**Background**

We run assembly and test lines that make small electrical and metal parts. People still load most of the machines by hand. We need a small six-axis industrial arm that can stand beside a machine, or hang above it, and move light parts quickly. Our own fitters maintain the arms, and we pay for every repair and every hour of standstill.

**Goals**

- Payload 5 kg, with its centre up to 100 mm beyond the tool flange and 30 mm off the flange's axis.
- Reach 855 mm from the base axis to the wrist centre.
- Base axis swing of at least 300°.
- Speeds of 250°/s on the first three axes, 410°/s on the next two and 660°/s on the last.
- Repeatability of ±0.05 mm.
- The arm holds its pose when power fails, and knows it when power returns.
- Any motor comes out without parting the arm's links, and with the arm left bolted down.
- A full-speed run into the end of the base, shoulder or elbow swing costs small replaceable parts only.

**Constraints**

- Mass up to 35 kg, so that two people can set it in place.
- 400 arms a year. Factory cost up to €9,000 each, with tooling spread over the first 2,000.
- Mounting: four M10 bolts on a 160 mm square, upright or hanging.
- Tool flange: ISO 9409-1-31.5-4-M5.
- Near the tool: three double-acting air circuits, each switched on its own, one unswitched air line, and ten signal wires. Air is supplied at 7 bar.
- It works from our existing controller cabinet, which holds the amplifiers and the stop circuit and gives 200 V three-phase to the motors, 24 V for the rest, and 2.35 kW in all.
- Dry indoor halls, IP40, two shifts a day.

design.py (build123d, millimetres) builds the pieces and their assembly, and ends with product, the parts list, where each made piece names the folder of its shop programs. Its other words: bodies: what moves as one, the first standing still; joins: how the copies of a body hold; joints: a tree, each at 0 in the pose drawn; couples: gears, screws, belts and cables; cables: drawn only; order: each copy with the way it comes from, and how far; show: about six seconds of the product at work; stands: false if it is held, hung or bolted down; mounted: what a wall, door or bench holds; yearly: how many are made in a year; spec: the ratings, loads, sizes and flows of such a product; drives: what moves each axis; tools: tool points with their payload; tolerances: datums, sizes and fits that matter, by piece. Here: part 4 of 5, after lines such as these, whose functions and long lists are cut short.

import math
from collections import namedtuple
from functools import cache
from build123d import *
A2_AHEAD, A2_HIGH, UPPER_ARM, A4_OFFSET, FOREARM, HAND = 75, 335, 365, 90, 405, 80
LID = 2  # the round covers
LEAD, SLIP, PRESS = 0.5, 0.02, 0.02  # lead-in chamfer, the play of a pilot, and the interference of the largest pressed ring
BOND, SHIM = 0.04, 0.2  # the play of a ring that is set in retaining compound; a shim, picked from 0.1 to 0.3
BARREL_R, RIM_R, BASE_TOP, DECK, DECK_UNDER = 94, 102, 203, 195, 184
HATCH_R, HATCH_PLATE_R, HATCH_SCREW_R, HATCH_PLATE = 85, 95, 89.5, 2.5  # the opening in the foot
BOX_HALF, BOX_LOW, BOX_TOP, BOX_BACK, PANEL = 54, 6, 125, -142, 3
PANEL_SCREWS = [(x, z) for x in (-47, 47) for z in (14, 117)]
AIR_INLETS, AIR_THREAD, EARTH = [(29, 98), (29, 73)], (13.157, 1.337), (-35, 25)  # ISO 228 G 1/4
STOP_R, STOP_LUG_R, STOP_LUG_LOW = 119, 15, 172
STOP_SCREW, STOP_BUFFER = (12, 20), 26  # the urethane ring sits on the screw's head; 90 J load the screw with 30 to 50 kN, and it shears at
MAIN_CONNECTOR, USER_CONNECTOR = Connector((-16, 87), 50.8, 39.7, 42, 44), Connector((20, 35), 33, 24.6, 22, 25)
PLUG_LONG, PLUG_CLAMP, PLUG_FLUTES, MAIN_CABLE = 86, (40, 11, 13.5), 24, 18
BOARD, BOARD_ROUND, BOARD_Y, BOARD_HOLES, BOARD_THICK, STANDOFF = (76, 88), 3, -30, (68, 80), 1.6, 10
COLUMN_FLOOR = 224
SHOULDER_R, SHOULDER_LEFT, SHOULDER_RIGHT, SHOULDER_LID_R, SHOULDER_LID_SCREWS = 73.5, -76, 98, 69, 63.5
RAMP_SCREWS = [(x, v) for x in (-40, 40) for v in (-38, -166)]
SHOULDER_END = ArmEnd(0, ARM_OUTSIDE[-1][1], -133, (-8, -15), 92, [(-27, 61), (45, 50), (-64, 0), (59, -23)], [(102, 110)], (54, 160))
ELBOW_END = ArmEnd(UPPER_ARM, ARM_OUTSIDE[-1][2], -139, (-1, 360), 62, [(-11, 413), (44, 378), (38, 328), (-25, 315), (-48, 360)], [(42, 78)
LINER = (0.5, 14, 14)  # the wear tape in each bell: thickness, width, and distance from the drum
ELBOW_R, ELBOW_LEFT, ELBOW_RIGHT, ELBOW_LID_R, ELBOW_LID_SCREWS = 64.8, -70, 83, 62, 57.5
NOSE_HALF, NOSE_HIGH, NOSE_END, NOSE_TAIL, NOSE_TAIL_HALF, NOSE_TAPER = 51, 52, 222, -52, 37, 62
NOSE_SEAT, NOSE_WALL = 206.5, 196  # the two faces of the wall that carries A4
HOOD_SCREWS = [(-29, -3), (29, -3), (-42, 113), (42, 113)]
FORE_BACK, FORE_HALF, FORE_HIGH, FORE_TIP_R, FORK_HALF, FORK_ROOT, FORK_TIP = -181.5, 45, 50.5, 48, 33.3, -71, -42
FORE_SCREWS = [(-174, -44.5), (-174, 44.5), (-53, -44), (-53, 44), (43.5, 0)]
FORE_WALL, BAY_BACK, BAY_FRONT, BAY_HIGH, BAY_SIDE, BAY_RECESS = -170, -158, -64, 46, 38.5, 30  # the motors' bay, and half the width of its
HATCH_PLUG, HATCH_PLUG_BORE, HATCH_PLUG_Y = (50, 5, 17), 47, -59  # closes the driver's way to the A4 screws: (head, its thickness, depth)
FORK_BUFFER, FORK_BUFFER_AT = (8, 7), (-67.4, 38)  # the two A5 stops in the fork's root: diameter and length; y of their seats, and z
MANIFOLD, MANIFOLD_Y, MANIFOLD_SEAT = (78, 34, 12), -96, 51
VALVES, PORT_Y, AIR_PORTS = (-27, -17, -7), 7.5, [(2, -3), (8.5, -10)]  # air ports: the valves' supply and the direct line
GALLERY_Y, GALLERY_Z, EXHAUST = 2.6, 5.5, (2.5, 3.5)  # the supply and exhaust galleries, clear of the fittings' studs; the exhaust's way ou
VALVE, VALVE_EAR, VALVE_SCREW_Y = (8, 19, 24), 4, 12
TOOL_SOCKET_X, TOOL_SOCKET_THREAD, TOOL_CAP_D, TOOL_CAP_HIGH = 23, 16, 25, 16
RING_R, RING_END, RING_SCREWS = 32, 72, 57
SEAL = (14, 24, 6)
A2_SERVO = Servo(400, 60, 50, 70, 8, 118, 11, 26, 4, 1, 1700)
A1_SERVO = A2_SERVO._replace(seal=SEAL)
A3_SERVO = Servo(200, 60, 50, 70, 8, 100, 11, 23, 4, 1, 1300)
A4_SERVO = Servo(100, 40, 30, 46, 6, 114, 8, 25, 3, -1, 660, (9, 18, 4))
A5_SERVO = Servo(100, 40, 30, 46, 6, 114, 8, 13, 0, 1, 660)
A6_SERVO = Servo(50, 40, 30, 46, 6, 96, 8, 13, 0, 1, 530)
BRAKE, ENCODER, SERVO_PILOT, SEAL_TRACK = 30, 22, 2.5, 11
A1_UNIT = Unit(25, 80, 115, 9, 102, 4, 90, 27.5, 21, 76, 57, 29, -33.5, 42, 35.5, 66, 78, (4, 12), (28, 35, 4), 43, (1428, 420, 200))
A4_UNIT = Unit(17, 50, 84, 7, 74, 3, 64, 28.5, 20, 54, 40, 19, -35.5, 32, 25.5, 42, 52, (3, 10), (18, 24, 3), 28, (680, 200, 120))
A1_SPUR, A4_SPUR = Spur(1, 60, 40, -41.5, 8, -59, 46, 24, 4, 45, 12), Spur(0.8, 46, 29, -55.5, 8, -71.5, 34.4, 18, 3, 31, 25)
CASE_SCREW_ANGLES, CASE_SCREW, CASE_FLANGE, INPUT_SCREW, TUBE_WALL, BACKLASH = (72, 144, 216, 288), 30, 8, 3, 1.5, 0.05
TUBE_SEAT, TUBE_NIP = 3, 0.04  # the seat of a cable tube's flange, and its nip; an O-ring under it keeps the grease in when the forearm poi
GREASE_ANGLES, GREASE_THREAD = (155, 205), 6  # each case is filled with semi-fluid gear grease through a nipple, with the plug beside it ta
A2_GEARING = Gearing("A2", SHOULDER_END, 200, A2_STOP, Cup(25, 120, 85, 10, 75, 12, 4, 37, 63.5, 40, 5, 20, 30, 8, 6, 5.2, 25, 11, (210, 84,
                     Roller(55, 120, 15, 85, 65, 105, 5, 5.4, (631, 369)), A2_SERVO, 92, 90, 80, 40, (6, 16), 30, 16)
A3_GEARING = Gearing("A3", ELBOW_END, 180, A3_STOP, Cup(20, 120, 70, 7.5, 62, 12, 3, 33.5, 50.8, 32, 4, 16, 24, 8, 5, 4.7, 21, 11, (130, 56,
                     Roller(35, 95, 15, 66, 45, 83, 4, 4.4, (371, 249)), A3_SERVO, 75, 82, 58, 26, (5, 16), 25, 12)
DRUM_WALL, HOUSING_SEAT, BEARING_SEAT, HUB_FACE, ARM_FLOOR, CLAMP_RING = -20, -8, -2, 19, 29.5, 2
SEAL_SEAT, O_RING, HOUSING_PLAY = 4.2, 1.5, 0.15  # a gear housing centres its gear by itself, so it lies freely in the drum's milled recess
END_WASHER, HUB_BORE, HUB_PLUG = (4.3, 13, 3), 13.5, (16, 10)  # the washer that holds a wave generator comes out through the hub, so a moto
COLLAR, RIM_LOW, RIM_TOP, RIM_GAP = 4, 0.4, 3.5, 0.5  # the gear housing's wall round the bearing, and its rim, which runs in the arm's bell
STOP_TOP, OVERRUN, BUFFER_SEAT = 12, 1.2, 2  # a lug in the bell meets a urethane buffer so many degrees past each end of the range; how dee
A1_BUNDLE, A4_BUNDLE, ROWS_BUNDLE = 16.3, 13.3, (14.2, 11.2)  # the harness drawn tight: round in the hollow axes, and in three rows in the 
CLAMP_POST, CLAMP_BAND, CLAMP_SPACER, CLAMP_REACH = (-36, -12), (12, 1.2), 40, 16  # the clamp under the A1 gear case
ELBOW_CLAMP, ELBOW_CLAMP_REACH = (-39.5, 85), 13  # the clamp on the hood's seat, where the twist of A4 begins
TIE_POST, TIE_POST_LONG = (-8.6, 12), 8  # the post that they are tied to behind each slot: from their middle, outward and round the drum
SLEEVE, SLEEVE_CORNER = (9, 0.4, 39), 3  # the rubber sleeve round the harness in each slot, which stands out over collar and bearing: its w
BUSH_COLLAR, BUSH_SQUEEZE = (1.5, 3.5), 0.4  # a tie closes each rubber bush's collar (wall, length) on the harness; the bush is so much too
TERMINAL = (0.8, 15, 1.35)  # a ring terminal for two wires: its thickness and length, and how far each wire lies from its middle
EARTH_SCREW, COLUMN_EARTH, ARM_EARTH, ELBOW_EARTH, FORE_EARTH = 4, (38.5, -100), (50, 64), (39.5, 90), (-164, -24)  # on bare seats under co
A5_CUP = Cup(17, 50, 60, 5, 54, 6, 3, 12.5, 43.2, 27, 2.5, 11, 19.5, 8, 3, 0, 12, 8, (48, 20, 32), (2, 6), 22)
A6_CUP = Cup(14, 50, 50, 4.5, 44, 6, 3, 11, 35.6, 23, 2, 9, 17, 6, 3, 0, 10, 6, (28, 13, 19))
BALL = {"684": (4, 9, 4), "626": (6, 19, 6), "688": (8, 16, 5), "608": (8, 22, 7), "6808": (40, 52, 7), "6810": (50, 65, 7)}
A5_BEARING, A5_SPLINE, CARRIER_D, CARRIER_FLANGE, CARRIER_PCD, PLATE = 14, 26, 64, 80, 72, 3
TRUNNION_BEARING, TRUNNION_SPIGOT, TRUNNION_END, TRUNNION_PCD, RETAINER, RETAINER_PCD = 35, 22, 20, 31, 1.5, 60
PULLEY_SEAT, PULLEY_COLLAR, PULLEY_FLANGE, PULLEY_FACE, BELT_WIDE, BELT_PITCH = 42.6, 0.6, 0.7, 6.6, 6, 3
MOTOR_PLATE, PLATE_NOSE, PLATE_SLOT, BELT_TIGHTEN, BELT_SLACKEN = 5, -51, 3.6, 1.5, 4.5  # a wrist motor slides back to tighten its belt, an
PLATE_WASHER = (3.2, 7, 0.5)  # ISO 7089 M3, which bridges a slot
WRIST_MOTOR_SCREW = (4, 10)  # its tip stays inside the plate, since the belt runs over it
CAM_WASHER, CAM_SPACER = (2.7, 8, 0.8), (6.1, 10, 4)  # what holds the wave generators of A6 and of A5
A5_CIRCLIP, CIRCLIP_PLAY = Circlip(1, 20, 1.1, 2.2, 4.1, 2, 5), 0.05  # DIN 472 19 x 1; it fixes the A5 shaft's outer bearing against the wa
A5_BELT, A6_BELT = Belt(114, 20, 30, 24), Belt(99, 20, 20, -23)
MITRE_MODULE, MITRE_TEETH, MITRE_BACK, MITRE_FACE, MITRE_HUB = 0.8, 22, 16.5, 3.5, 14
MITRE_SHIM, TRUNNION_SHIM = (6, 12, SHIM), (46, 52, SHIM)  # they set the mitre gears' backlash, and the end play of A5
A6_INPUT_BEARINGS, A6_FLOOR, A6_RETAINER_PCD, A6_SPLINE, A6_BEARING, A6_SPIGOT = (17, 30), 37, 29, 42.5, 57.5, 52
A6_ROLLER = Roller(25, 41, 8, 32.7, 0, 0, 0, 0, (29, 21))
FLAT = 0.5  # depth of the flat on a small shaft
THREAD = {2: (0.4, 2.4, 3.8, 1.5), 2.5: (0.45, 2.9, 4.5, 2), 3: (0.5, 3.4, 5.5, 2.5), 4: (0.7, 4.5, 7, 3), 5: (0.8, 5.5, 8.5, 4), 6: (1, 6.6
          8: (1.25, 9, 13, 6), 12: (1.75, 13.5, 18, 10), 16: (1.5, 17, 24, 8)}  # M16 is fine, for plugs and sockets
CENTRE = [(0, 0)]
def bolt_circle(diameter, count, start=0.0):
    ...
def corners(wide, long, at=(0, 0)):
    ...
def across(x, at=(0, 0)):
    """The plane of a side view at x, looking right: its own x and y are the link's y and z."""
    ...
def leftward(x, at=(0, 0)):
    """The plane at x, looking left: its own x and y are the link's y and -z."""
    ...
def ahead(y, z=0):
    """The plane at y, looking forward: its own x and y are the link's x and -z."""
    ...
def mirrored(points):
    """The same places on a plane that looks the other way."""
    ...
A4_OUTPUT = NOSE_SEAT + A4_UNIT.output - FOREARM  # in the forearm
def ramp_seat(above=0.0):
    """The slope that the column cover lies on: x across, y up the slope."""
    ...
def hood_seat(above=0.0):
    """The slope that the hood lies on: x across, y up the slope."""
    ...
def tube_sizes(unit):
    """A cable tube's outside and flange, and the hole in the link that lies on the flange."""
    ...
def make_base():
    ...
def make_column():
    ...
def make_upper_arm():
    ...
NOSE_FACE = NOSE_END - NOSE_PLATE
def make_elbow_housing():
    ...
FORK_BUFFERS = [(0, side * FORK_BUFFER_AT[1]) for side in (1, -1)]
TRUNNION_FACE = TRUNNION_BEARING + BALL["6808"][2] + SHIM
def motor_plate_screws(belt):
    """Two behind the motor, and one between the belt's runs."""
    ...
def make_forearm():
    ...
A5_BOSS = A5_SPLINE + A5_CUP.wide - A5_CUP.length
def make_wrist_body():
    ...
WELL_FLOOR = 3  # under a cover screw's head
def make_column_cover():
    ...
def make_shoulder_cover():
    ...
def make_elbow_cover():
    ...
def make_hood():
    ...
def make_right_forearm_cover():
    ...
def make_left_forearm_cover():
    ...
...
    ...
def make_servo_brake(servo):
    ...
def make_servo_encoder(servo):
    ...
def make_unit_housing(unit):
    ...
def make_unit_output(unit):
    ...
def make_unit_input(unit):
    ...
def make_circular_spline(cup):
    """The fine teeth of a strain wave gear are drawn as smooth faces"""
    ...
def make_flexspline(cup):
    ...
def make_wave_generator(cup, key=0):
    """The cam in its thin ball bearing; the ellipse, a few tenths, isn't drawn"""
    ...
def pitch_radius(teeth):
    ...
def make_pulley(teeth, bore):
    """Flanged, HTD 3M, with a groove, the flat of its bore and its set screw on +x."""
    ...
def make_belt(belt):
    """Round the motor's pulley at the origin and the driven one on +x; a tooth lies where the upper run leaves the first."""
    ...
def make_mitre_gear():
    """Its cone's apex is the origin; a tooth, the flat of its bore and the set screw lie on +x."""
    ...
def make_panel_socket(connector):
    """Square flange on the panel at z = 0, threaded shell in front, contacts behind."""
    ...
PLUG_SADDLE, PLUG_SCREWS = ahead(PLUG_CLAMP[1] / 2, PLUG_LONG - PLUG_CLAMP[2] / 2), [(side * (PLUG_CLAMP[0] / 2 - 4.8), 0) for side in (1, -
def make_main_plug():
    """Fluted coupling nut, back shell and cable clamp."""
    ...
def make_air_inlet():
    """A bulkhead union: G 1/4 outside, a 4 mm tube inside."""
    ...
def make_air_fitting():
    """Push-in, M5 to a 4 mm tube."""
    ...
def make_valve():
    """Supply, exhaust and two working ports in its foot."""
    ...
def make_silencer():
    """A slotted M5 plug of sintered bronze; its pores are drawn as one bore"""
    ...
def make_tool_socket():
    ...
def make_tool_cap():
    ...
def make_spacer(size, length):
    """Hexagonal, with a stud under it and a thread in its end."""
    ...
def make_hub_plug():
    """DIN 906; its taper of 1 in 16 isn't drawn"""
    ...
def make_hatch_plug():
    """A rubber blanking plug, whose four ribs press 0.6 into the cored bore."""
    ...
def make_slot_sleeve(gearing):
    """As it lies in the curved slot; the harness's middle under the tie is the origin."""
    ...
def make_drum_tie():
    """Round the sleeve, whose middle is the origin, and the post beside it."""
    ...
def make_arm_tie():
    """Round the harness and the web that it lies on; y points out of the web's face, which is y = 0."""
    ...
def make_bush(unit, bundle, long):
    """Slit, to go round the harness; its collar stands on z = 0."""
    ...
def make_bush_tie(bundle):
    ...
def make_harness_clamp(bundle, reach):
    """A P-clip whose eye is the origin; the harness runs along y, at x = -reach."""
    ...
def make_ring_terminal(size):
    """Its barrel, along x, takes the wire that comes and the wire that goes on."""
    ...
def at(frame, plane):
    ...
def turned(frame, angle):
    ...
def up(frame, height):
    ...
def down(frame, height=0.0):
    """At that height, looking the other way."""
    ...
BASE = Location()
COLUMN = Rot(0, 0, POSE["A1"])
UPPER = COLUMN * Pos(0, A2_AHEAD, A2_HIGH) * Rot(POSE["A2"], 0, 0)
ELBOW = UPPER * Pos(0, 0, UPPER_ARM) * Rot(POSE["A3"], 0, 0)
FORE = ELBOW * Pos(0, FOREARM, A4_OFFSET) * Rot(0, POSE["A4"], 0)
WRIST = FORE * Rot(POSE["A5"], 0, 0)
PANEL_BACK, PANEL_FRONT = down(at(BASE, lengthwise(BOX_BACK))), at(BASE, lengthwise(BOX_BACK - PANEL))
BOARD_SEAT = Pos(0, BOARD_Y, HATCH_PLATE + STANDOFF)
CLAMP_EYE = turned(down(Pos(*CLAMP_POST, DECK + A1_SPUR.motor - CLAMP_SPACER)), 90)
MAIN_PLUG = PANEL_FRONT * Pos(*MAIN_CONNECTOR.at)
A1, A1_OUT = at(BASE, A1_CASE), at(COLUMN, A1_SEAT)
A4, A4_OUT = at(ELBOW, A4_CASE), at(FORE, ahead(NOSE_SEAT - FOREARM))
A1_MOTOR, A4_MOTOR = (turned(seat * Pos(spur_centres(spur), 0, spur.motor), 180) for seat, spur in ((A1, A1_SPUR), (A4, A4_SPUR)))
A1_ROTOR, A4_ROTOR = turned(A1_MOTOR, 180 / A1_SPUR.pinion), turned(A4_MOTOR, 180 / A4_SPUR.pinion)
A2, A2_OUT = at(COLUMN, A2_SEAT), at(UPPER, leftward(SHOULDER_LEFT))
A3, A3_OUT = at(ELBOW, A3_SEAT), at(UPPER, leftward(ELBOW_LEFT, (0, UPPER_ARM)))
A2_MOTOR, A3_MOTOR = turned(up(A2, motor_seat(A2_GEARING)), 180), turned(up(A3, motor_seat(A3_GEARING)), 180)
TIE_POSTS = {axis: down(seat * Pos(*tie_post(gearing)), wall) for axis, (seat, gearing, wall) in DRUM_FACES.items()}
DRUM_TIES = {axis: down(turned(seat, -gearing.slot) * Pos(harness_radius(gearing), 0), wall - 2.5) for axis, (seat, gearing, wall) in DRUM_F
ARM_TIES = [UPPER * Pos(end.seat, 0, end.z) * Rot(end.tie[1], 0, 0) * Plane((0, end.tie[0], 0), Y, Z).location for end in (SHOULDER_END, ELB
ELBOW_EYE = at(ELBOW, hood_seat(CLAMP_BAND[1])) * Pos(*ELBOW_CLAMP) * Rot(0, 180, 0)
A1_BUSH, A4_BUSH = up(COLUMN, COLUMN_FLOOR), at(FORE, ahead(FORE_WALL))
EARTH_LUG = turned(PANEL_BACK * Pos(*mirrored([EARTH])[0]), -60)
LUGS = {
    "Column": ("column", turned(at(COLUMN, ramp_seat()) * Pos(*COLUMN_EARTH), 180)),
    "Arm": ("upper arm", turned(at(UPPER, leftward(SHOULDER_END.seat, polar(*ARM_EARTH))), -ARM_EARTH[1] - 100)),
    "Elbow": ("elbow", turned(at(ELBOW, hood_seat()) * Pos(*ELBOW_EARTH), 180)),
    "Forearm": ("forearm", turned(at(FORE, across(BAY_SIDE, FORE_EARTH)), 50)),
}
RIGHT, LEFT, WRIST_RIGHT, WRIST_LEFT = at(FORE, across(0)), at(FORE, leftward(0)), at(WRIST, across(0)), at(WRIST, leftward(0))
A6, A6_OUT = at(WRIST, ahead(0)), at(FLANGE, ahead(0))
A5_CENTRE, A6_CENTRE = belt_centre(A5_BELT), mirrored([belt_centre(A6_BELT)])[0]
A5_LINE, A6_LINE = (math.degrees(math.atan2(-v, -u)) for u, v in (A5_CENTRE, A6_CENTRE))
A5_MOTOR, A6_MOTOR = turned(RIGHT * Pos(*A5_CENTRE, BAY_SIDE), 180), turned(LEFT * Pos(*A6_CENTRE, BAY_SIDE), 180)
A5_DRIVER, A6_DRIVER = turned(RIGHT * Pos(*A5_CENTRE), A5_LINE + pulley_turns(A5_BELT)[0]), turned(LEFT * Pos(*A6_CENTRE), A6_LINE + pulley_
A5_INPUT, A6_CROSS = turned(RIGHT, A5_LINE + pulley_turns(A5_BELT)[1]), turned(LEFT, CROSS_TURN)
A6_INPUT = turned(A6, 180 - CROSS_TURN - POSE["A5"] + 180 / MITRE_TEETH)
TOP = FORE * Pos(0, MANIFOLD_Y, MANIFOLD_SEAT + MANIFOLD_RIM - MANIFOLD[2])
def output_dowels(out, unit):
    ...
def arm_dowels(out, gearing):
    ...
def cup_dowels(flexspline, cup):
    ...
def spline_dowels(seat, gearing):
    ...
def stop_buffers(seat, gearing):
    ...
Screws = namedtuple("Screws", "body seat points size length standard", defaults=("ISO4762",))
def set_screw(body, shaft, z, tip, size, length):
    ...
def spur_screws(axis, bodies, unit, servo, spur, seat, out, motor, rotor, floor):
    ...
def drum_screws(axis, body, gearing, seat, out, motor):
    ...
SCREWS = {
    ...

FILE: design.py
    "Standoff screw": Screws("base", down(BASE), mirrored(BOARD_POSTS), 3, 6, "ISO10642"),
    "Board screw": Screws("base", up(BOARD_SEAT, BOARD_THICK), corners(*BOARD_HOLES), 3, 6),
    "Connector plate screw": Screws("base", PANEL_FRONT, PANEL_SCREWS, 4, 10, "ISO7380"),
    "Socket screw": Screws("base", up(PANEL_FRONT, 3), connector_screws(MAIN_CONNECTOR) + connector_screws(USER_CONNECTOR), 3, 6, "ISO7380"),
    "Earth screw": Screws("base", PANEL_FRONT, [EARTH], 5, 10, "ISO7380"),
    "Plug screw": Screws("base", at(MAIN_PLUG, PLUG_SADDLE), PLUG_SCREWS, 3, 10, "ISO7380"),
    "Clamp screw": Screws("base", up(CLAMP_EYE, CLAMP_BAND[1]), CENTRE, 4, 8),
    "Stop screw": Screws("base", up(BASE, BASE_TOP), [(0, -STOP_R)], *STOP_SCREW),
    **spur_screws("A1", ("base", "column"), A1_UNIT, A1_SERVO, A1_SPUR, A1, A1_OUT, A1_MOTOR, A1_ROTOR, COLUMN_FLOOR - DECK),
    **drum_screws("A2", "column", A2_GEARING, A2, A2_OUT, A2_MOTOR),
    **drum_screws("A3", "elbow", A3_GEARING, A3, A3_OUT, A3_MOTOR),
    **spur_screws("A4", ("elbow", "forearm"), A4_UNIT, A4_SERVO, A4_SPUR, A4, A4_OUT, A4_MOTOR, A4_ROTOR, FOREARM + FORE_WALL - NOSE_SEAT),
    "Elbow clamp screw": Screws("elbow", down(ELBOW_EYE), CENTRE, 4, 8),
    **{f"{link} earth screw": Screws(body, up(lug, TERMINAL[0]), CENTRE, EARTH_SCREW, 8, "ISO7380") for link, (body, lug) in LUGS.items()},
    "Carrier screw": Screws("forearm", up(RIGHT, BAY_SIDE + PLATE), bolt_circle(CARRIER_PCD, 8, 22.5), 3, 8),
    "A5 flexspline screw": Screws("wrist", up(WRIST_RIGHT, A5_BOSS + A5_CUP.boss_thick), bolt_circle(A5_CUP.boss_pcd, A5_CUP.boss_screws, 22.5), 3, 8),
    "A5 cap screw": Screws("forearm", up(RIGHT, A5_CAP_FACE + PLATE), bolt_circle(A5_CUP.pcd, A5_CUP.screws), 3, 12),
    "A5 motor screw": Screws("forearm", down(A5_MOTOR, -A5_SERVO.flange), bolt_circle(A5_SERVO.pcd, 4, 45), *WRIST_MOTOR_SCREW),
    "A5 plate screw": Screws("forearm", up(RIGHT, BAY_SIDE + MOTOR_PLATE + PLATE_WASHER[2]), motor_plate_screws(A5_BELT), 3, 10),
    "A5 driver set screw": set_screw("A5 motor", A5_DRIVER, PULLEY_MIDDLE, A5_SERVO.shaft / 2 - FLAT, 3, 4),
    "A5 pulley set screw": set_screw("A5 input", A5_INPUT, PULLEY_MIDDLE, BALL["626"][0] / 2 - FLAT, 3, 8),
    "Trunnion screw": Screws("wrist", up(WRIST_LEFT, PULLEY_SEAT - TRUNNION_SINK), bolt_circle(TRUNNION_PCD, 4, 45), 3, 12),
    "Trunnion retainer screw": Screws("forearm", up(LEFT, TRUNNION_FACE + RETAINER), bolt_circle(RETAINER_PCD, 4, 45), 3, 6, "ISO7380"),
    "A6 motor screw": Screws("forearm", down(A6_MOTOR, -A6_SERVO.flange), bolt_circle(A6_SERVO.pcd, 4, 45), *WRIST_MOTOR_SCREW),
    "A6 plate screw": Screws("forearm", up(LEFT, BAY_SIDE + MOTOR_PLATE + PLATE_WASHER[2]), mirrored(motor_plate_screws(A6_BELT)), 3, 10),
    "A6 shaft screw": Screws("A6 input", up(A6_INPUT, A6_FACE + CAM_WASHER[2]), CENTRE, 2.5, 6),
    "A6 driver set screw": set_screw("A6 motor", A6_DRIVER, PULLEY_MIDDLE, A6_SERVO.shaft / 2 - FLAT, 3, 4),
    "A6 pulley set screw": set_screw("A6 cross shaft", A6_CROSS, PULLEY_MIDDLE, BALL["688"][0] / 2 - FLAT, 3, 4),
    "Cross mitre set screw": set_screw("A6 cross shaft", A6_CROSS, MITRE_BACK - 3, 3 - FLAT, 3, 4),
    "Input mitre set screw": set_screw("A6 input", A6_INPUT, MITRE_BACK - 3, 3 - FLAT, 3, 4),
    "Input retainer screw": Screws("wrist", up(A6, A6_FLOOR + RETAINER), bolt_circle(A6_RETAINER_PCD, 2, 90), 2.5, 6),
    "A6 flexspline screw": Screws("flange", down(A6_OUT, A6_BOSS - A6_CUP.boss_thick), bolt_circle(A6_CUP.boss_pcd, A6_CUP.boss_screws, -22.5), 3, 12),
    "A6 spline screw": Screws("wrist", down(A6, A6_SPLINE), bolt_circle(A6_CUP.pcd, A6_CUP.screws), 3, 10),
    "Ring screw": Screws("wrist", up(A6, RING_END - RING_SINK), bolt_circle(RING_SCREWS, 8, 22.5), 3, 20),
    "Valve screw": Screws("forearm", down(TOP, -VALVE_EAR), VALVE_SCREWS, 2, 8),
    "Gallery plug": Screws("forearm", at(TOP, GALLERY), GALLERIES, 4, 3, "ISO4026"),
    "Manifold screw": Screws("forearm", up(TOP, MANIFOLD[2]), MANIFOLD_SCREWS, 3, 6, "ISO7380"),
    "Column cover screw": Screws("column", at(COLUMN, ramp_seat(WELL_FLOOR)), RAMP_SCREWS, 3, 10),
    "Shoulder lid screw": Screws("column", at(COLUMN, across(SHOULDER_RIGHT + LID, (A2_AHEAD, A2_HIGH))), bolt_circle(2 * SHOULDER_LID_SCREWS, 6, 30), 3, 8, "ISO7380"),
    "Shoulder cover screw": Screws("upper arm", at(UPPER, leftward(SHOULDER_END.seat - WELL_FLOOR)), mirrored(SHOULDER_END.screws), 4, 10),
    "Elbow cover screw": Screws("upper arm", at(UPPER, leftward(ELBOW_END.seat - WELL_FLOOR)), mirrored(ELBOW_END.screws), 4, 10),
    "Nose plate screw": Screws("elbow", at(ELBOW, ahead(NOSE_END, A4_OFFSET)), nose_plate_sinks().points, 3, 10, "ISO10642"),
    "Elbow lid screw": Screws("elbow", at(ELBOW, across(ELBOW_RIGHT + LID)), bolt_circle(2 * ELBOW_LID_SCREWS, 6, 30), 3, 8, "ISO7380"),
    "Hood screw": Screws("elbow", at(ELBOW, hood_seat(WELL_FLOOR)), HOOD_SCREWS, 4, 10),
    "Right cover screw": Screws("forearm", up(RIGHT, FORE_HALF + WELL_FLOOR), FORE_SCREWS, 3, 8),
    "Left cover screw": Screws("forearm", up(LEFT, FORE_HALF + WELL_FLOOR), FORE_SCREWS, 3, 8),
}


def plate_washers(name):
    return [(up(place, -PLATE_WASHER[2]), make_washer(*PLATE_WASHER)) for place, _ in screws(name)]


def screws(name):
    _, seat, points, size, length, standard = SCREWS[name]
    return [(seat * Pos(*point), make_screw(standard, size, length)) for point in points]


if __name__ == "__main__":
    assembly = Compound(children=[
        BASE * make_base(),  # Base-1
        BASE * make_bottom_plate(),  # Bottom plate-1
        BOARD_SEAT * make_encoder_board(),  # Encoder board-1
        *[Pos(*post, HATCH_PLATE) * make_nut(3, 5.5, STANDOFF) for post in BOARD_POSTS],  # Standoff
        up(PANEL_FRONT, -PANEL) * make_connector_plate(),  # Connector plate-1
        MAIN_PLUG * make_panel_socket(MAIN_CONNECTOR),  # Main socket-1
        PANEL_FRONT * Pos(*USER_CONNECTOR.at) * make_panel_socket(USER_CONNECTOR),  # User socket-1
        MAIN_PLUG * make_main_plug(),  # Main plug-1
        up(CLAMP_EYE, -CLAMP_SPACER) * make_spacer(4, CLAMP_SPACER),  # Clamp post-1
        CLAMP_EYE * make_harness_clamp(A1_BUNDLE, CLAMP_REACH),  # Harness clamp-1
        *[PANEL_FRONT * Pos(*inlet) * make_air_inlet() for inlet in AIR_INLETS],  # Air inlet
        *[PANEL_BACK * Pos(*inlet) * make_nut(14, 17, 4) for inlet in mirrored(AIR_INLETS)],  # Air inlet nut
        EARTH_LUG * make_ring_terminal(5),  # Earth lug-1
        up(EARTH_LUG, TERMINAL[0]) * make_nut(5, 8, 4.7),  # Earth nut-1
        Pos(0, -STOP_R, BASE_TOP) * make_washer(THREAD[STOP_SCREW[0]][2] - BUSH_SQUEEZE, STOP_BUFFER, STOP_SCREW[0]),  # Stop buffer-1
        A1 * make_unit_housing(A1_UNIT),  # A1 unit housing-1
        A1_OUT * make_unit_output(A1_UNIT),  # A1 unit output-1
        A1 * make_unit_input(A1_UNIT),  # A1 unit input-1
        A1 * make_a1_gear(),  # A1 gear-1
        A1 * make_a1_gear_case(),  # A1 gear case-1
        up(A1, case_floor(A1_SPUR) - A1_UNIT.tube_seal[2]) * make_shaft_seal(*A1_UNIT.tube_seal),  # A1 tube seal-1
        up(A1_MOTOR, 0.4 * O_RING) * make_o_ring(motor_o_ring(A1_SERVO)),  # A1 O-ring-1
        down(A1, A1_SPUR.motor) * Pos(*grease_ports(A1_UNIT)[0]) * make_grease_nipple(),  # A1 grease nipple-1
        *[place * pin for place, pin in output_dowels(A1_OUT, A1_UNIT)],  # A1 dowel
        A1_ROTOR * make_a1_pinion(),  # A1 pinion-1
        A1_OUT * make_a1_cable_tube(),  # A1 cable tube-1
        up(A1_OUT, A1_UNIT.output + 0.4 * O_RING) * make_o_ring(A1_UNIT.tube_o_ring),  # A1 tube O-ring-1
        A1_MOTOR * make_servo_stator(A1_SERVO),  # A1 stator-1
        A1_MOTOR * make_servo_brake(A1_SERVO),  # A1 brake-1
        A1_MOTOR * make_servo_encoder(A1_SERVO),  # A1 encoder-1
        up(A1_MOTOR, SERVO_PILOT - A1_SERVO.seal[2]) * make_shaft_seal(*A1_SERVO.seal),  # A1 motor seal-1
        A1_ROTOR * make_servo_rotor(A1_SERVO),  # A1 rotor-1

        COLUMN * make_column(),  # Column-1
        at(COLUMN, ramp_seat()) * make_column_cover(),  # Column cover-1
        at(COLUMN, across(SHOULDER_RIGHT, (A2_AHEAD, A2_HIGH))) * make_shoulder_lid(),  # Shoulder lid-1
        A1_BUSH * make_bush(A1_UNIT, A1_BUNDLE, COLUMN_FLOOR - DECK - A1_UNIT.output - TUBE_SEAT - TUBE_NIP),  # A1 bush-1
        up(A1_BUSH, BUSH_COLLAR[1] / 2) * make_bush_tie(A1_BUNDLE),  # A1 tie-1
        LUGS["Column"][1] * make_ring_terminal(EARTH_SCREW),  # Column earth lug-1
        A2 * make_a2_gear_housing(),  # A2 gear housing-1
        A2 * make_a2_motor_plate(),  # A2 motor plate-1
        A2_OUT * make_a2_hub(),  # A2 hub-1
        up(A2_OUT, ARM_FLOOR) * make_a2_clamp_ring(),  # A2 clamp ring-1
        *[place * pin for place, pin in arm_dowels(A2_OUT, A2_GEARING)],  # A2 arm dowel
        *[place * pin for place, pin in cup_dowels(down(A2_OUT, spline_seat(A2_GEARING)), A2_GEARING.cup)],  # A2 flexspline dowel
        *[place * pin for place, pin in spline_dowels(A2, A2_GEARING)],  # A2 spline dowel
        *[place * buffer for place, buffer in stop_buffers(A2, A2_GEARING)],  # A2 buffer
        up(A2_OUT, LINER[2]) * make_liner(SHOULDER_END),  # A2 liner-1

        down(A2, spline_seat(A2_GEARING)) * make_circular_spline(A2_GEARING.cup),  # A2 circular spline-1
        down(A2_OUT, spline_seat(A2_GEARING)) * make_flexspline(A2_GEARING.cup),  # A2 flexspline-1
        down(A2, spline_seat(A2_GEARING)) * make_wave_generator(A2_GEARING.cup, A2_SERVO.key),  # A2 wave generator-1
        up(A2, spline_seat(A2_GEARING)) * make_washer(*END_WASHER),  # A2 shaft washer-1
        up(A2, BEARING_SEAT) * make_roller_outer_ring(A2_GEARING.bearing),  # A2 bearing outer ring-1
        up(A2_OUT, BEARING_SEAT) * make_roller_inner_ring(A2_GEARING.bearing),  # A2 bearing inner ring-1
        up(A2_MOTOR, SEAL_SEAT) * make_shaft_seal(*SEAL),  # A2 shaft seal-1
        up(A2, spline_seat(A2_GEARING) - A2_GEARING.cup.wide - 0.4 * O_RING) * make_o_ring(o_ring_bore(A2_GEARING.cup)),  # A2 O-ring-1
        up(A2_OUT, HUB_TOP) * make_hub_plug(),  # A2 hub plug-1
        TIE_POSTS["A2"] * make_spacer(3, TIE_POST_LONG),  # A2 tie post-1
        DRUM_TIES["A2"] * make_drum_tie(),  # A2 tie-1
        DRUM_TIES["A2"] * make_slot_sleeve(A2_GEARING),  # A2 sleeve-1
        A2_MOTOR * make_servo_stator(A2_SERVO),  # A2 stator-1
        A2_MOTOR * make_servo_brake(A2_SERVO),  # A2 brake-1
        A2_MOTOR * make_servo_encoder(A2_SERVO),  # A2 encoder-1
        turned(A2_MOTOR, 180) * make_servo_rotor(A2_SERVO),  # A2 rotor-1

        UPPER * make_upper_arm(),  # Upper arm-1
        at(UPPER, leftward(SHOULDER_END.seat)) * make_shoulder_cover(),  # Shoulder cover-1
        at(UPPER, leftward(ELBOW_END.seat)) * make_elbow_cover(),  # Elbow cover-1
        *[place * make_arm_tie() for place in ARM_TIES],  # Arm tie
        LUGS["Arm"][1] * make_ring_terminal(EARTH_SCREW),  # Arm earth lug-1

        ELBOW * make_elbow_housing(),  # Elbow housing-1
        at(ELBOW, hood_seat()) * make_hood(),  # Hood-1
        at(ELBOW, across(ELBOW_RIGHT)) * make_elbow_lid(),  # Elbow lid-1
        at(ELBOW, ahead(NOSE_FACE, A4_OFFSET)) * make_nose_plate(),  # Nose plate-1
        ELBOW_EYE * make_harness_clamp(A4_BUNDLE, ELBOW_CLAMP_REACH),  # Elbow clamp-1
        LUGS["Elbow"][1] * make_ring_terminal(EARTH_SCREW),  # Elbow earth lug-1
        A3 * make_a3_gear_housing(),  # A3 gear housing-1
        A3 * make_a3_motor_plate(),  # A3 motor plate-1
        A3_OUT * make_a3_hub(),  # A3 hub-1
        up(A3_OUT, ARM_FLOOR) * make_a3_clamp_ring(),  # A3 clamp ring-1
        *[place * pin for place, pin in arm_dowels(A3_OUT, A3_GEARING)],  # A3 arm dowel
        *[place * pin for place, pin in cup_dowels(down(A3_OUT, spline_seat(A3_GEARING)), A3_GEARING.cup)],  # A3 flexspline dowel
        *[place * pin for place, pin in spline_dowels(A3, A3_GEARING)],  # A3 spline dowel
        *[place * buffer for place, buffer in stop_buffers(A3, A3_GEARING)],  # A3 buffer
        up(A3_OUT, LINER[2]) * make_liner(ELBOW_END),  # A3 liner-1
        down(A3, spline_seat(A3_GEARING)) * make_circular_spline(A3_GEARING.cup),  # A3 circular spline-1
        down(A3_OUT, spline_seat(A3_GEARING)) * make_flexspline(A3_GEARING.cup),  # A3 flexspline-1
        down(A3, spline_seat(A3_GEARING)) * make_wave_generator(A3_GEARING.cup, A3_SERVO.key),  # A3 wave generator-1
        up(A3, spline_seat(A3_GEARING)) * make_washer(*END_WASHER),  # A3 shaft washer-1
        up(A3, BEARING_SEAT) * make_roller_outer_ring(A3_GEARING.bearing),  # A3 bearing outer ring-1
        up(A3_OUT, BEARING_SEAT) * make_roller_inner_ring(A3_GEARING.bearing),  # A3 bearing inner ring-1
        up(A3_MOTOR, SEAL_SEAT) * make_shaft_seal(*SEAL),  # A3 shaft seal-1
        up(A3, spline_seat(A3_GEARING) - A3_GEARING.cup.wide - 0.4 * O_RING) * make_o_ring(o_ring_bore(A3_GEARING.cup)),  # A3 O-ring-1
        up(A3_OUT, HUB_TOP) * make_hub_plug(),  # A3 hub plug-1
        TIE_POSTS["A3"] * make_spacer(3, TIE_POST_LONG),  # A3 tie post-1
        DRUM_TIES["A3"] * make_drum_tie(),  # A3 tie-1
        DRUM_TIES["A3"] * make_slot_sleeve(A3_GEARING),  # A3 sleeve-1
        A3_MOTOR * make_servo_stator(A3_SERVO),  # A3 stator-1
        A3_MOTOR * make_servo_brake(A3_SERVO),  # A3 brake-1
        A3_MOTOR * make_servo_encoder(A3_SERVO),  # A3 encoder-1
        turned(A3_MOTOR, 180) * make_servo_rotor(A3_SERVO),  # A3 rotor-1
        A4 * make_unit_housing(A4_UNIT),  # A4 unit housing-1
        A4_OUT * make_unit_output(A4_UNIT),  # A4 unit output-1
        A4 * make_unit_input(A4_UNIT),  # A4 unit input-1
        A4 * make_a4_gear(),  # A4 gear-1
        A4 * make_a4_gear_case(),  # A4 gear case-1
        up(A4, case_floor(A4_SPUR) - A4_UNIT.tube_seal[2]) * make_shaft_seal(*A4_UNIT.tube_seal),  # A4 tube seal-1
        up(A4_MOTOR, 0.4 * O_RING) * make_o_ring(motor_o_ring(A4_SERVO)),  # A4 O-ring-1
        down(A4, A4_SPUR.motor) * Pos(*grease_ports(A4_UNIT)[0]) * make_grease_nipple(),  # A4 grease nipple-1
        *[place * pin for place, pin in output_dowels(A4_OUT, A4_UNIT)],  # A4 dowel
        A4_ROTOR * make_a4_pinion(),  # A4 pinion-1
        A4_OUT * make_a4_cable_tube(),  # A4 cable tube-1
        up(A4_OUT, A4_UNIT.output + 0.4 * O_RING) * make_o_ring(A4_UNIT.tube_o_ring),  # A4 tube O-ring-1
        A4_MOTOR * make_servo_stator(A4_SERVO),  # A4 stator-1
        A4_MOTOR * make_servo_brake(A4_SERVO),  # A4 brake-1
        A4_MOTOR * make_servo_encoder(A4_SERVO),  # A4 encoder-1
        up(A4_MOTOR, SERVO_PILOT - A4_SERVO.seal[2]) * make_shaft_seal(*A4_SERVO.seal),  # A4 motor seal-1
        A4_ROTOR * make_servo_rotor(A4_SERVO),  # A4 rotor-1

        FORE * make_forearm(),  # Forearm-1
        up(RIGHT, FORE_HALF) * make_right_forearm_cover(),  # Right forearm cover-1
        up(LEFT, FORE_HALF) * make_left_forearm_cover(),  # Left forearm cover-1
        at(FORE, ahead(HATCH_PLUG_Y)) * make_hatch_plug(),  # Hatch plug-1
        *[at(FORE, ahead(FORK_BUFFER_AT[0])) * Pos(*spot) * make_buffer(FORK_BUFFER[0] + 0.2, FORK_BUFFER[1], FORK_BUFFER[0] / 2) for spot in FORK_BUFFERS],  # A5 buffer
        A4_BUSH * make_bush(A4_UNIT, A4_BUNDLE, FORE_WALL - A4_OUTPUT - TUBE_SEAT - TUBE_NIP),  # A4 bush-1
        up(A4_BUSH, BUSH_COLLAR[1] / 2) * make_bush_tie(A4_BUNDLE),  # A4 tie-1
        LUGS["Forearm"][1] * make_ring_terminal(EARTH_SCREW),  # Forearm earth lug-1
        TOP * make_manifold(),  # Manifold-1
        *[down(TOP) * Pos(x, 0) * make_valve() for x in VALVES],  # Valve
        *[down(TOP) * Pos(*port) * make_air_fitting() for port in mirrored(AIR_PORTS)],  # Air fitting
        TOP * Pos(*EXHAUST, MANIFOLD[2]) * make_silencer(),  # Silencer-1
        TOP * Pos(TOOL_SOCKET_X, 0, MANIFOLD[2]) * make_tool_socket(),  # Tool socket-1
        TOP * Pos(TOOL_SOCKET_X, 0, MANIFOLD[2]) * make_tool_cap(),  # Tool socket cap-1

        up(RIGHT, BAY_SIDE) * make_a5_motor_plate(),  # A5 motor plate-1
        *[place * washer for place, washer in plate_washers("A5 plate screw")],  # A5 plate washer
        A5_MOTOR * make_servo_stator(A5_SERVO),  # A5 stator-1
        A5_MOTOR * make_servo_brake(A5_SERVO),  # A5 brake-1
        A5_MOTOR * make_servo_encoder(A5_SERVO),  # A5 encoder-1
        up(A5_DRIVER, BAY_SIDE) * make_servo_rotor(A5_SERVO),  # A5 rotor-1
        A5_DRIVER * make_pulley(A5_BELT.driver, A5_SERVO.shaft),  # A5 driver-1
        turned(RIGHT * Pos(*A5_CENTRE), A5_LINE) * make_belt(A5_BELT),  # A5 belt-1
        up(LEFT, BAY_SIDE) * make_a6_motor_plate(),  # A6 motor plate-1
        *[place * washer for place, washer in plate_washers("A6 plate screw")],  # A6 plate washer
        A6_MOTOR * make_servo_stator(A6_SERVO),  # A6 stator-1
        A6_MOTOR * make_servo_brake(A6_SERVO),  # A6 brake-1
        A6_MOTOR * make_servo_encoder(A6_SERVO),  # A6 encoder-1
        up(A6_DRIVER, BAY_SIDE) * make_servo_rotor(A6_SERVO),  # A6 rotor-1
        A6_DRIVER * make_pulley(A6_BELT.driver, A6_SERVO.shaft),  # A6 driver-1
        turned(LEFT * Pos(*A6_CENTRE), A6_LINE) * make_belt(A6_BELT),  # A6 belt-1
        A5_INPUT * make_pulley(A5_BELT.driven, BALL["626"][0]),  # A5 pulley-1
        A6_CROSS * make_pulley(A6_BELT.driven, BALL["688"][0]),  # A6 pulley-1

        WRIST * make_wrist_body(),  # Wrist body-1
        RIGHT * make_a5_carrier(),  # A5 carrier-1
        RIGHT * make_a5_cap(),  # A5 cap-1
        A5_INPUT * make_a5_shaft(),  # A5 shaft-1
        up(RIGHT, A5_SPLINE) * make_circular_spline(A5_CUP),  # A5 circular spline-1
        up(WRIST_RIGHT, A5_SPLINE) * make_flexspline(A5_CUP),  # A5 flexspline-1
        up(A5_INPUT, A5_SPLINE) * make_wave_generator(A5_CUP),  # A5 wave generator-1
        *[place * pin for place, pin in cup_dowels(up(WRIST_RIGHT, A5_SPLINE), A5_CUP)],  # A5 flexspline dowel
        up(A5_INPUT, A5_CAP_FACE) * make_washer(*CAM_SPACER),  # A5 spacer-1
        up(WRIST_RIGHT, A5_BEARING) * make_outer_ring("6810"),  # A5 bearing outer ring-1
        up(RIGHT, A5_BEARING) * make_inner_ring("6810"),  # A5 bearing inner ring-1
        up(RIGHT, A5_SHAFT_BEARING) * make_outer_ring("626"),  # A5 shaft bearing outer ring-1
        up(A5_INPUT, A5_SHAFT_BEARING) * make_inner_ring("626"),  # A5 shaft bearing inner ring-1
        up(RIGHT, A5_GROOVE) * make_circlip(A5_CIRCLIP),  # A5 circlip-1
        up(WRIST_RIGHT, A5_PILOT_BEARING) * make_outer_ring("684"),  # A5 pilot bearing outer ring-1
        up(A5_INPUT, A5_PILOT_BEARING) * make_inner_ring("684"),  # A5 pilot bearing inner ring-1
        WRIST_LEFT * make_trunnion(),  # Trunnion-1
        up(LEFT, TRUNNION_FACE - SHIM) * make_washer(*TRUNNION_SHIM),  # Trunnion shim-1
        up(LEFT, TRUNNION_FACE) * make_trunnion_retainer(),  # Trunnion retainer-1
        up(LEFT, TRUNNION_BEARING) * make_outer_ring("6808"),  # Trunnion bearing outer ring-1
        up(WRIST_LEFT, TRUNNION_BEARING) * make_inner_ring("6808"),  # Trunnion bearing inner ring-1

        A6_CROSS * make_cross_shaft(),  # Cross shaft-1
        A6_CROSS * make_mitre_gear(),  # Cross mitre gear-1
        up(A6_CROSS, MITRE_BACK) * make_washer(*MITRE_SHIM),  # Cross mitre shim-1
        *[up(WRIST_LEFT, z) * make_outer_ring("688") for z in CROSS_BEARINGS],  # Cross shaft bearing outer ring
        *[up(A6_CROSS, z) * make_inner_ring("688") for z in CROSS_BEARINGS],  # Cross shaft bearing inner ring
        A6_INPUT * make_a6_shaft(),  # A6 shaft-1
        A6_INPUT * make_mitre_gear(),  # Input mitre gear-1
        up(A6_INPUT, MITRE_BACK) * make_washer(*MITRE_SHIM),  # Input mitre shim-1
        *[up(A6, z) * make_outer_ring("608") for z in A6_INPUT_BEARINGS],  # A6 shaft bearing outer ring
        *[up(A6_INPUT, z) * make_inner_ring("608") for z in A6_INPUT_BEARINGS],  # A6 shaft bearing inner ring
        up(A6, A6_FLOOR) * make_input_retainer(),  # Input retainer-1
        down(A6, A6_FACE) * make_circular_spline(A6_CUP),  # A6 circular spline-1
        down(A6_OUT, A6_FACE) * make_flexspline(A6_CUP),  # A6 flexspline-1
        down(A6_INPUT, A6_FACE) * make_wave_generator(A6_CUP),  # A6 wave generator-1
        up(A6_INPUT, A6_FACE) * make_washer(*CAM_WASHER),  # A6 shaft washer-1
        A6 * make_a6_housing(),  # A6 housing-1
        A6 * make_a6_cap(),  # A6 cap-1
        up(A6, A6_BEARING) * make_roller_outer_ring(A6_ROLLER),  # A6 bearing outer ring-1
        up(A6_OUT, A6_BEARING) * make_roller_inner_ring(A6_ROLLER),  # A6 bearing inner ring-1
        A6_OUT * make_clamp_disc(),  # Clamp disc-1
        A6_OUT * make_tool_flange(),  # Tool flange-1

        *[place * screw for place, screw in screws("Bottom plate screw")],  # Bottom plate screw
        *[place * screw for place, screw in screws("Standoff screw")],  # Standoff screw
        *[place * screw for place, screw in screws("Board screw")],  # Board screw
        *[place * screw for place, screw in screws("Connector plate screw")],  # Connector plate screw
        *[place * screw for place, screw in screws("Socket screw")],  # Socket screw
        *[place * screw for place, screw in screws("Earth screw")],  # Earth screw
        *[place * screw for place, screw in screws("Plug screw")],  # Plug screw
        *[place * screw for place, screw in screws("Clamp screw")],  # Clamp screw
        *[place * screw for place, screw in screws("Stop screw")],  # Stop screw
        *[place * screw for place, screw in screws("A1 gear screw")],  # A1 gear screw
        *[place * screw for place, screw in screws("A1 unit screw")],  # A1 unit screw
        *[place * screw for place, screw in screws("A1 pinion set screw")],  # A1 pinion set screw
        *[place * screw for place, screw in screws("A1 motor screw")],  # A1 motor screw
        *[place * screw for place, screw in screws("A1 case screw")],  # A1 case screw
        *[place * screw for place, screw in screws("A1 grease plug")],  # A1 grease plug
        *[place * screw for place, screw in screws("A1 output screw")],  # A1 output screw
        *[place * screw for place, screw in screws("A2 spline screw")],  # A2 spline screw
        *[place * screw for place, screw in screws("A2 motor screw")],  # A2 motor screw
        *[place * screw for place, screw in screws("A2 shaft screw")],  # A2 shaft screw
        *[place * screw for place, screw in screws("A2 flexspline screw")],  # A2 flexspline screw
        *[place * screw for place, screw in screws("A2 bearing screw")],  # A2 bearing screw
        *[place * screw for place, screw in screws("A2 arm screw")],  # A2 arm screw
        *[place * screw for place, screw in screws("A3 spline screw")],  # A3 spline screw
        *[place * screw for place, screw in screws("A3 motor screw")],  # A3 motor screw
        *[place * screw for place, screw in screws("A3 shaft screw")],  # A3 shaft screw
        *[place * screw for place, screw in screws("A3 flexspline screw")],  # A3 flexspline screw
        *[place * screw for place, screw in screws("A3 bearing screw")],  # A3 bearing screw
        *[place * screw for place, screw in screws("A3 arm screw")],  # A3 arm screw
        *[place * screw for place, screw in screws("A4 gear screw")],  # A4 gear screw
        *[place * screw for place, screw in screws("A4 unit screw")],  # A4 unit screw
        *[place * screw for place, screw in screws("A4 pinion set screw")],  # A4 pinion set screw
        *[place * screw for place, screw in screws("A4 motor screw")],  # A4 motor screw
        *[place * screw for place, screw in screws("A4 case screw")],  # A4 case screw
        *[place * screw for place, screw in screws("A4 grease plug")],  # A4 grease plug
        *[place * screw for place, screw in screws("A4 output screw")],  # A4 output screw
        *[place * screw for place, screw in screws("Elbow clamp screw")],  # Elbow clamp screw
        *[place * screw for place, screw in screws("Column earth screw")],  # Column earth screw
        *[place * screw for place, screw in screws("Arm earth screw")],  # Arm earth screw
        *[place * screw for place, screw in screws("Elbow earth screw")],  # Elbow earth screw
        *[place * screw for place, screw in screws("Forearm earth screw")],  # Forearm earth screw
        *[place * screw for place, screw in screws("Carrier screw")],  # Carrier screw
        *[place * screw for place, screw in screws("A5 flexspline screw")],  # A5 flexspline screw
        *[place * screw for place, screw in screws("A5 cap screw")],  # A5 cap screw
        *[place * screw for place, screw in screws("A5 motor screw")],  # A5 motor screw
        *[place * screw for place, screw in screws("A5 plate screw")],  # A5 plate screw
        *[place * screw for place, screw in screws("A5 driver set screw")],  # A5 driver set screw
        *[place * screw for place, screw in screws("A5 pulley set screw")],  # A5 pulley set screw
        *[place * screw for place, screw in screws("Trunnion screw")],  # Trunnion screw
        *[place * screw for place, screw in screws("Trunnion retainer screw")],  # Trunnion retainer screw
        *[place * screw for place, screw in screws("A6 motor screw")],  # A6 motor screw
        *[place * screw for place, screw in screws("A6 plate screw")],  # A6 plate screw
        *[place * screw for place, screw in screws("A6 shaft screw")],  # A6 shaft screw
        *[place * screw for place, screw in screws("A6 driver set screw")],  # A6 driver set screw
        *[place * screw for place, screw in screws("A6 pulley set screw")],  # A6 pulley set screw
        *[place * screw for place, screw in screws("Cross mitre set screw")],  # Cross mitre set screw
        *[place * screw for place, screw in screws("Input mitre set screw")],  # Input mitre set screw
        *[place * screw for place, screw in screws("Input retainer screw")],  # Input retainer screw
        *[place * screw for place, screw in screws("A6 flexspline screw")],  # A6 flexspline screw
        *[place * screw for place, screw in screws("A6 spline screw")],  # A6 spline screw
        *[place * screw for place, screw in screws("Ring screw")],  # Ring screw
        *[place * screw for place, screw in screws("Valve screw")],  # Valve screw
        *[place * screw for place, screw in screws("Gallery plug")],  # Gallery plug
        *[place * screw for place, screw in screws("Manifold screw")],  # Manifold screw
        *[place * screw for place, screw in screws("Column cover screw")],  # Column cover screw
        *[place * screw for place, screw in screws("Shoulder lid screw")],  # Shoulder lid screw
        *[place * screw for place, screw in screws("Shoulder cover screw")],  # Shoulder cover screw
        *[place * screw for place, screw in screws("Elbow cover screw")],  # Elbow cover screw
        *[place * screw for place, screw in screws("Nose plate screw")],  # Nose plate screw
        *[place * screw for place, screw in screws("Elbow lid screw")],  # Elbow lid screw
        *[place * screw for place, screw in screws("Hood screw")],  # Hood screw
        *[place * screw for place, screw in screws("Right cover screw")],  # Right cover screw
        *[place * screw for place, screw in screws("Left cover screw")],  # Left cover screw
    ])


# ---------------------------------------------------------------- the product

WHITE, CASTING = "#e2e2d6 paint", "aluminium A356"
PIECES, BODIES, COUNT = {}, {}, {name: len(set_.points) for name, set_ in SCREWS.items()}


def copies(*names):
    return [copy for name in names for copy in ([name] if name[0] == "@" or name[-2] == "-" else [f"{name}-{k + 1}" for k in range(COUNT.get(name, 1))])]


def listed(name, body, entry, count=1):
    PIECES[name], COUNT[name] = entry, count
    BODIES.setdefault(body, []).extend(copies(name))


def made(name, body, material, finish):
    listed(name, body, {"folder": name.lower().replace(" ", "_"), "material": material, "finish": finish})


def bought(name, body, sold_as, material=None, finish=None, grams=None, threads=None, count=1, **more):
    entry = {"bought": sold_as, "material": material, "finish": finish, "grams": grams, "threads": threads, **more}
    listed(name, body, {key: value for key, value in entry.items() if value}, count)

def threads(size, points, start, end, male=False, pitch=None, plane=Plane.XY):
    return [{"male": male, "d": size, "pitch": pitch or THREAD[size][0], "from": list(plane.from_local_coords((*p, start))), "to": list(plane.from_local_coords((*p, end)))}
            for p in points]


def list_servo(axis, body, servo):
    name = f"AC servo motor {servo.watts} W 200 V, {servo.side} flange, 24 V 7 W spring brake, 17 bit absolute encoder, shaft {servo.shaft} x {servo.shaft_length}"
    name += " with oil seal" * bool(servo.seal)
    end = threads(4, CENTRE, servo.shaft_length, servo.shaft_length - 10) if servo.side == 60 else None
    bought(f"{axis} stator", body, name, "steel", "black paint", 0.53 * servo.grams)
    bought(f"{axis} brake", body, name, "steel", "blackened steel", 0.23 * servo.grams)
    bought(f"{axis} encoder", body, name, "plastic", "dark grey plastic", 0.06 * servo.grams)
    bought(f"{axis} rotor", f"{axis} motor", name, "steel", "bright steel", 0.18 * servo.grams, end)
    if servo.seal:
        bought(f"{axis} motor seal", body, name, "rubber NBR", "black rubber", 3)


def list_dowels(name, body, dowel):
    sold_as = "hardened diamond locating pin {} m6 x {}, head {:g}, steel".format(*dowel, dowel[0] - SLIP)
    bought(name, body, sold_as, "hardened steel, 60 HRC", "ground steel", count=2)


def list_seal(name, body, sizes):
    bought(name, body, "rotary shaft seal {} x {} x {}, type A, nbr".format(*sizes), "rubber NBR", "black rubber")


def list_o_ring(name, body, bore):
    bought(name, body, f"ORING {bore}x{O_RING}", "rubber NBR", "black rubber")


def list_buffers(name, body, diameter, length):
    bought(name, body, f"solid urethane rubber bumper {diameter} x {length}, 90 Shore A", "rubber", "dark grey rubber", count=2)


def list_shim(name, body, sizes):
    bought(name, body, "shim ring {} x {} x {}".format(*sizes), "steel", "bright steel")


def list_lug(name, body, size):
    bought(name, body, f"crimp ring terminal M{size} for two 2.5 mm2 wires", "copper", "tin", 1.5)


def list_clamp(name, body, bundle):
    bought(name, body, f"nylon P-clip cable clamp, {round(bundle)} mm, for M4", "PA6", "black plastic", 2)


def list_cup(axis, bodies, cup):
    name = f"strain wave reducer, {'high torque' if cup.proud else 'short'} cup component set {cup.size}, {cup.ratio} to 1"
    for part, body, grams in zip(("circular spline", "flexspline", "wave generator"), bodies, cup.grams):
        bought(f"{axis} {part}", body, name, "alloy steel", "bright steel", grams)
    if cup.pin:
        list_dowels(f"{axis} flexspline dowel", bodies[1], cup.pin)


def list_roller(axis, bodies, bearing):
    name = f"{'bolted ' * bool(bearing.screw)}crossed roller bearing {bearing.bore} x {bearing.od} x {bearing.wide}, sealed"
    holes = threads(bearing.screw, bolt_circle(bearing.inner_pcd, 8), bearing.wide, 0) if bearing.screw else None
    bought(f"{axis} bearing outer ring", bodies[0], name, "bearing steel", "ground steel", bearing.grams[0])
    bought(f"{axis} bearing inner ring", bodies[1], name, "bearing steel", "ground steel", bearing.grams[1], holes)


def list_ball(name, size, outer, inner, count=1, kind=None):
    sold_as = "ball bearing {}-{}, {} x {} x {}".format(size, kind, *BALL[size]) if kind else f"BEARING {size}"
    for part, body in (("outer", outer), ("inner", inner)):
        bought(f"{name} {part} ring", body, sold_as, "bearing steel", "ground steel", count=count)


def list_spur_joint(axis, fixed, moving, unit, servo):
    name = f"strain wave reducer, high torque hollow unit {unit.size}, {unit.ratio} to 1, bore {unit.bore}"
    bought(f"{axis} unit housing", fixed, name, "alloy steel", "grey steel", unit.grams[0], threads(unit.screw, case_screws(unit), -unit.depth, 2 * unit.screw - unit.depth))
    bought(f"{axis} unit output", moving, name, "bearing steel", "bright steel", unit.grams[1],
           threads(unit.screw, bolt_circle(unit.output_pcd, 12, 15), unit.output, unit.output - 2.5 * unit.screw))
    bought(f"{axis} unit input", f"{axis} input", name, "alloy steel", "bright steel", unit.grams[2],
           threads(INPUT_SCREW, bolt_circle(unit.input_pcd, 6), unit.input_end, unit.input_end + 2 * INPUT_SCREW))
    made(f"{axis} gear", f"{axis} input", "alloy steel 42CrMo4", "steel")
    made(f"{axis} pinion", f"{axis} motor", "alloy steel 42CrMo4", "steel")
    made(f"{axis} gear case", fixed, "aluminium 6061-T6", "aluminium")
    made(f"{axis} cable tube", moving, "acetal (POM)", "white plastic")
    list_dowels(f"{axis} dowel", moving, unit.dowel)
    list_seal(f"{axis} tube seal", fixed, unit.tube_seal)
    list_o_ring(f"{axis} O-ring", fixed, motor_o_ring(servo))
    list_o_ring(f"{axis} tube O-ring", moving, unit.tube_o_ring)
    bought(f"{axis} grease nipple", fixed, "straight cone-head lubricating nipple, M6", "steel", "zinc steel", 3, threads(GREASE_THREAD, CENTRE, 0, -5.5, True))
    bought(f"{axis} bush", moving, f"slit rubber cable bush with a collar, for a {tube_sizes(unit)[2]} mm hole", "rubber", "black rubber")
    list_ties(f"{axis} tie", moving)
    list_servo(axis, fixed, servo)


def list_spacer(name, body, size, length, grams):
    bought(name, body, f"steel spacer M{size} x {length}, hexagonal, male and female", "steel", "zinc steel", grams,
           threads(size, CENTRE, 0, -6, True) + threads(size, CENTRE, length, length - 2 * size))


def list_ties(name, body, count=1):
    bought(name, body, "cable tie 2.5 x 100, nylon, 80 N", "pa66", "natural white nylon", 0.3, count=count, flexible=True)


def list_drum_joint(axis, drum_body, gearing):
    made(f"{axis} gear housing", drum_body, "aluminium 7075-T6", "aluminium")
    made(f"{axis} motor plate", drum_body, "aluminium 6061-T6", "aluminium")
    made(f"{axis} hub", "upper arm", "steel C45", "blackened steel")
    made(f"{axis} clamp ring", "upper arm", "steel C45", "blackened steel")
    list_dowels(f"{axis} arm dowel", "upper arm", gearing.dowel)
    list_dowels(f"{axis} spline dowel", drum_body, gearing.cup.spline_pin)
    list_buffers(f"{axis} buffer", drum_body, gearing.stop.buffer, STOP_TOP - RIM_TOP)
    bought(f"{axis} liner", "upper arm", "self-adhesive nylon wear tape, {} x {}".format(*LINER), "PA6", "white plastic", flexible=True)
    list_cup(axis, (drum_body, "upper arm", f"{axis} motor"), gearing.cup)
    list_roller(axis, (drum_body, "upper arm"), gearing.bearing)
    list_servo(axis, drum_body, gearing.servo)
    bought(f"{axis} shaft washer", f"{axis} motor", "shaft end washer {} x {} x {}".format(*END_WASHER), "steel", "zinc steel")
    list_seal(f"{axis} shaft seal", drum_body, SEAL)
    list_o_ring(f"{axis} O-ring", drum_body, o_ring_bore(gearing.cup))
    bought(f"{axis} hub plug", "upper arm", "taper screw plug DIN906 M16x1.5, steel, hexagon socket 8", "steel", "blackened steel", 12.3,  # the grease goes in here
           threads(HUB_PLUG[0], CENTRE, 0, -HUB_PLUG[1], True))
    list_spacer(f"{axis} tie post", drum_body, 3, TIE_POST_LONG, 1.6)
    list_ties(f"{axis} tie", drum_body)
    bought(f"{axis} sleeve", drum_body, "slit rubber grommet sleeve, 18 mm, wall {1}, {2} long".format(*SLEEVE), "rubber", "black rubber")


def list_belt_drive(axis, belt, servo, shaft, bore):
    made(f"{axis} motor plate", "forearm", "aluminium 5052-H32", "aluminium")
    bought(f"{axis} plate washer", "forearm", "ISO7089 M3", count=COUNT[f"{axis} plate screw"])
    list_servo(axis, "forearm", servo)
    for part, body, teeth, hole in (("driver", f"{axis} motor", belt.driver, servo.shaft), ("pulley", shaft, belt.driven, bore)):
        bought(f"{axis} {part}", body, f"hubless flanged timing pulley, HTD 3M, {teeth} teeth, D-bore {hole}, set screw between the flanges", "aluminium", "aluminium", None,
               threads(3, CENTRE, pitch_radius(teeth) - 1.7, hole / 2 - FLAT, plane=set_screw_plane(0, PULLEY_MIDDLE)))
    bought(f"{axis} belt", "forearm", f"timing belt round-tooth {BELT_PITCH} mm, {BELT_WIDE} wide, endless, {belt.teeth * BELT_PITCH} long, {belt.teeth} teeth", "rubber",
           "black rubber", 5, flexible=True)  # bears a pull of 54 N, and passes 47 at the gear's peak torque


made("Base", "base", CASTING, "black paint")
made("Bottom plate", "base", "aluminium 5052-H32", "aluminium")
made("Connector plate", "base", "steel DC01", "yellow zinc")
made("Encoder board", "base", "FR4", "green plastic")
bought("Standoff", "base", f"brass spacer M3 x {STANDOFF}, hexagonal, tapped right through", "brass", "brass", 1.8, threads(3, CENTRE, 0, STANDOFF), 4)
bought("User socket", "base", "circular connector, square flange socket, 19 pins, 24 V 5 A", "aluminium", "#8a7a4e paint", 35)
bought("Main socket", "base", "circular connector, square flange socket, 52 pins, 250 V 13 A", "aluminium", "#5d6156 paint", 110,
       threads(MAIN_CONNECTOR.thread, CENTRE, 18, 6, True, 1.5))
bought("Main plug", "base", "circular connector, straight plug with cable clamp, 52 pins, 250 V 13 A", "aluminium", "#5d6156 paint", 180,
       threads(MAIN_CONNECTOR.thread, CENTRE, 7, 18, False, 1.5) + threads(3, PLUG_SCREWS, 0, -PLUG_CLAMP[1], plane=PLUG_SADDLE))
list_spacer("Clamp post", "base", 4, CLAMP_SPACER, 12)
list_clamp("Harness clamp", "base", A1_BUNDLE)
bought("Air inlet", "base", "pneumatic bulkhead union G 1/4 to 4 mm tube, 10 bar", "brass", "brass", 28,
       threads(AIR_THREAD[0], CENTRE, 14, 3, False, AIR_THREAD[1]) + threads(14, CENTRE, 0, -13, True, 1), 2)
bought("Air inlet nut", "base", "bulkhead lock nut M14 x 1", "brass", "brass", 4, threads(14, CENTRE, 0, 4, False, 1), 2)
list_lug("Earth lug", "base", 5)
bought("Earth nut", "base", "ISO4032 M5")
bought("Stop buffer", "base", f"urethane rubber buffer ring, {STOP_BUFFER} outside, 90 Shore A", "rubber", "dark grey rubber", 4)
list_spur_joint("A1", "base", "column", A1_UNIT, A1_SERVO)

made("Column", "column", CASTING, WHITE)
made("Column cover", "column", "ABS", WHITE)
made("Shoulder lid", "column", "aluminium 5052-H32", WHITE)
list_drum_joint("A2", "column", A2_GEARING)

made("Upper arm", "upper arm", CASTING, WHITE)
made("Shoulder cover", "upper arm", "ABS", WHITE)
made("Elbow cover", "upper arm", "ABS", WHITE)
list_ties("Arm tie", "upper arm", 2)

made("Elbow housing", "elbow", CASTING, WHITE)
made("Hood", "elbow", "ABS", WHITE)
made("Elbow lid", "elbow", "aluminium 5052-H32", WHITE)
made("Nose plate", "elbow", "aluminium 5052-H32", WHITE)
list_clamp("Elbow clamp", "elbow", A4_BUNDLE)
list_drum_joint("A3", "elbow", A3_GEARING)
list_spur_joint("A4", "elbow", "forearm", A4_UNIT, A4_SERVO)

made("Forearm", "forearm", CASTING, WHITE)
made("Right forearm cover", "forearm", "ABS", WHITE)
made("Left forearm cover", "forearm", "ABS", WHITE)
bought("Hatch plug", "forearm", f"ribbed rubber blanking plug for a {HATCH_PLUG_BORE} mm hole", "rubber", "white rubber")
list_buffers("A5 buffer", "forearm", *FORK_BUFFER)
made("Manifold", "forearm", "aluminium 6061-T6", "black anodised aluminium")
bought("Valve", "forearm", "double solenoid valve 4/2, 8 mm, base mounted with its gasket, ported exhaust, 24 V 0.5 W", "plastic", "light grey plastic", 14, count=len(VALVES))
bought("Silencer", "forearm", "flush pneumatic silencer M5, sintered bronze", "bronze", "bronze", 0.4, threads(5, CENTRE, 0, -3.5, True))
bought("Air fitting", "forearm", "push-in pneumatic fitting M5, 4 mm tube, straight, miniature, 10 bar", "brass", "nickel", 3.5, threads(5, CENTRE, 0, -3.5, True), 2)
bought("Tool socket", "forearm", "circular connector M16, 10 pins, panel, front mount, 30 V, 1 A", "brass", "nickel", 20,
       threads(TOOL_SOCKET_THREAD, CENTRE, 0, -MANIFOLD[2], True) + threads(18, CENTRE, 12, 4, True, 1))
bought("Tool socket cap", "forearm", "screw cap M18 x 1 for a circular connector", "plastic", "#a3203f plastic", 4, threads(18, CENTRE, 4, 12, False, 1))
list_belt_drive("A5", A5_BELT, A5_SERVO, "A5 input", BALL["626"][0])
list_belt_drive("A6", A6_BELT, A6_SERVO, "A6 cross shaft", BALL["688"][0])

made("Wrist body", "wrist", CASTING, WHITE)
made("A5 carrier", "forearm", "aluminium 7075-T6", "aluminium")
made("A5 cap", "forearm", "aluminium 6061-T6", "aluminium")
made("A5 shaft", "A5 input", "steel C45", "blackened steel")
list_cup("A5", ("forearm", "wrist", "A5 input"), A5_CUP)
list_ball("A5 bearing", "6810", "wrist", "forearm", kind="2RS")
list_ball("A5 shaft bearing", "626", "forearm", "A5 input")
list_ball("A5 pilot bearing", "684", "wrist", "A5 input")
bought("A5 spacer", "A5 input", "steel spacer sleeve {} x {} x {}".format(*CAM_SPACER), "steel", "blackened steel")
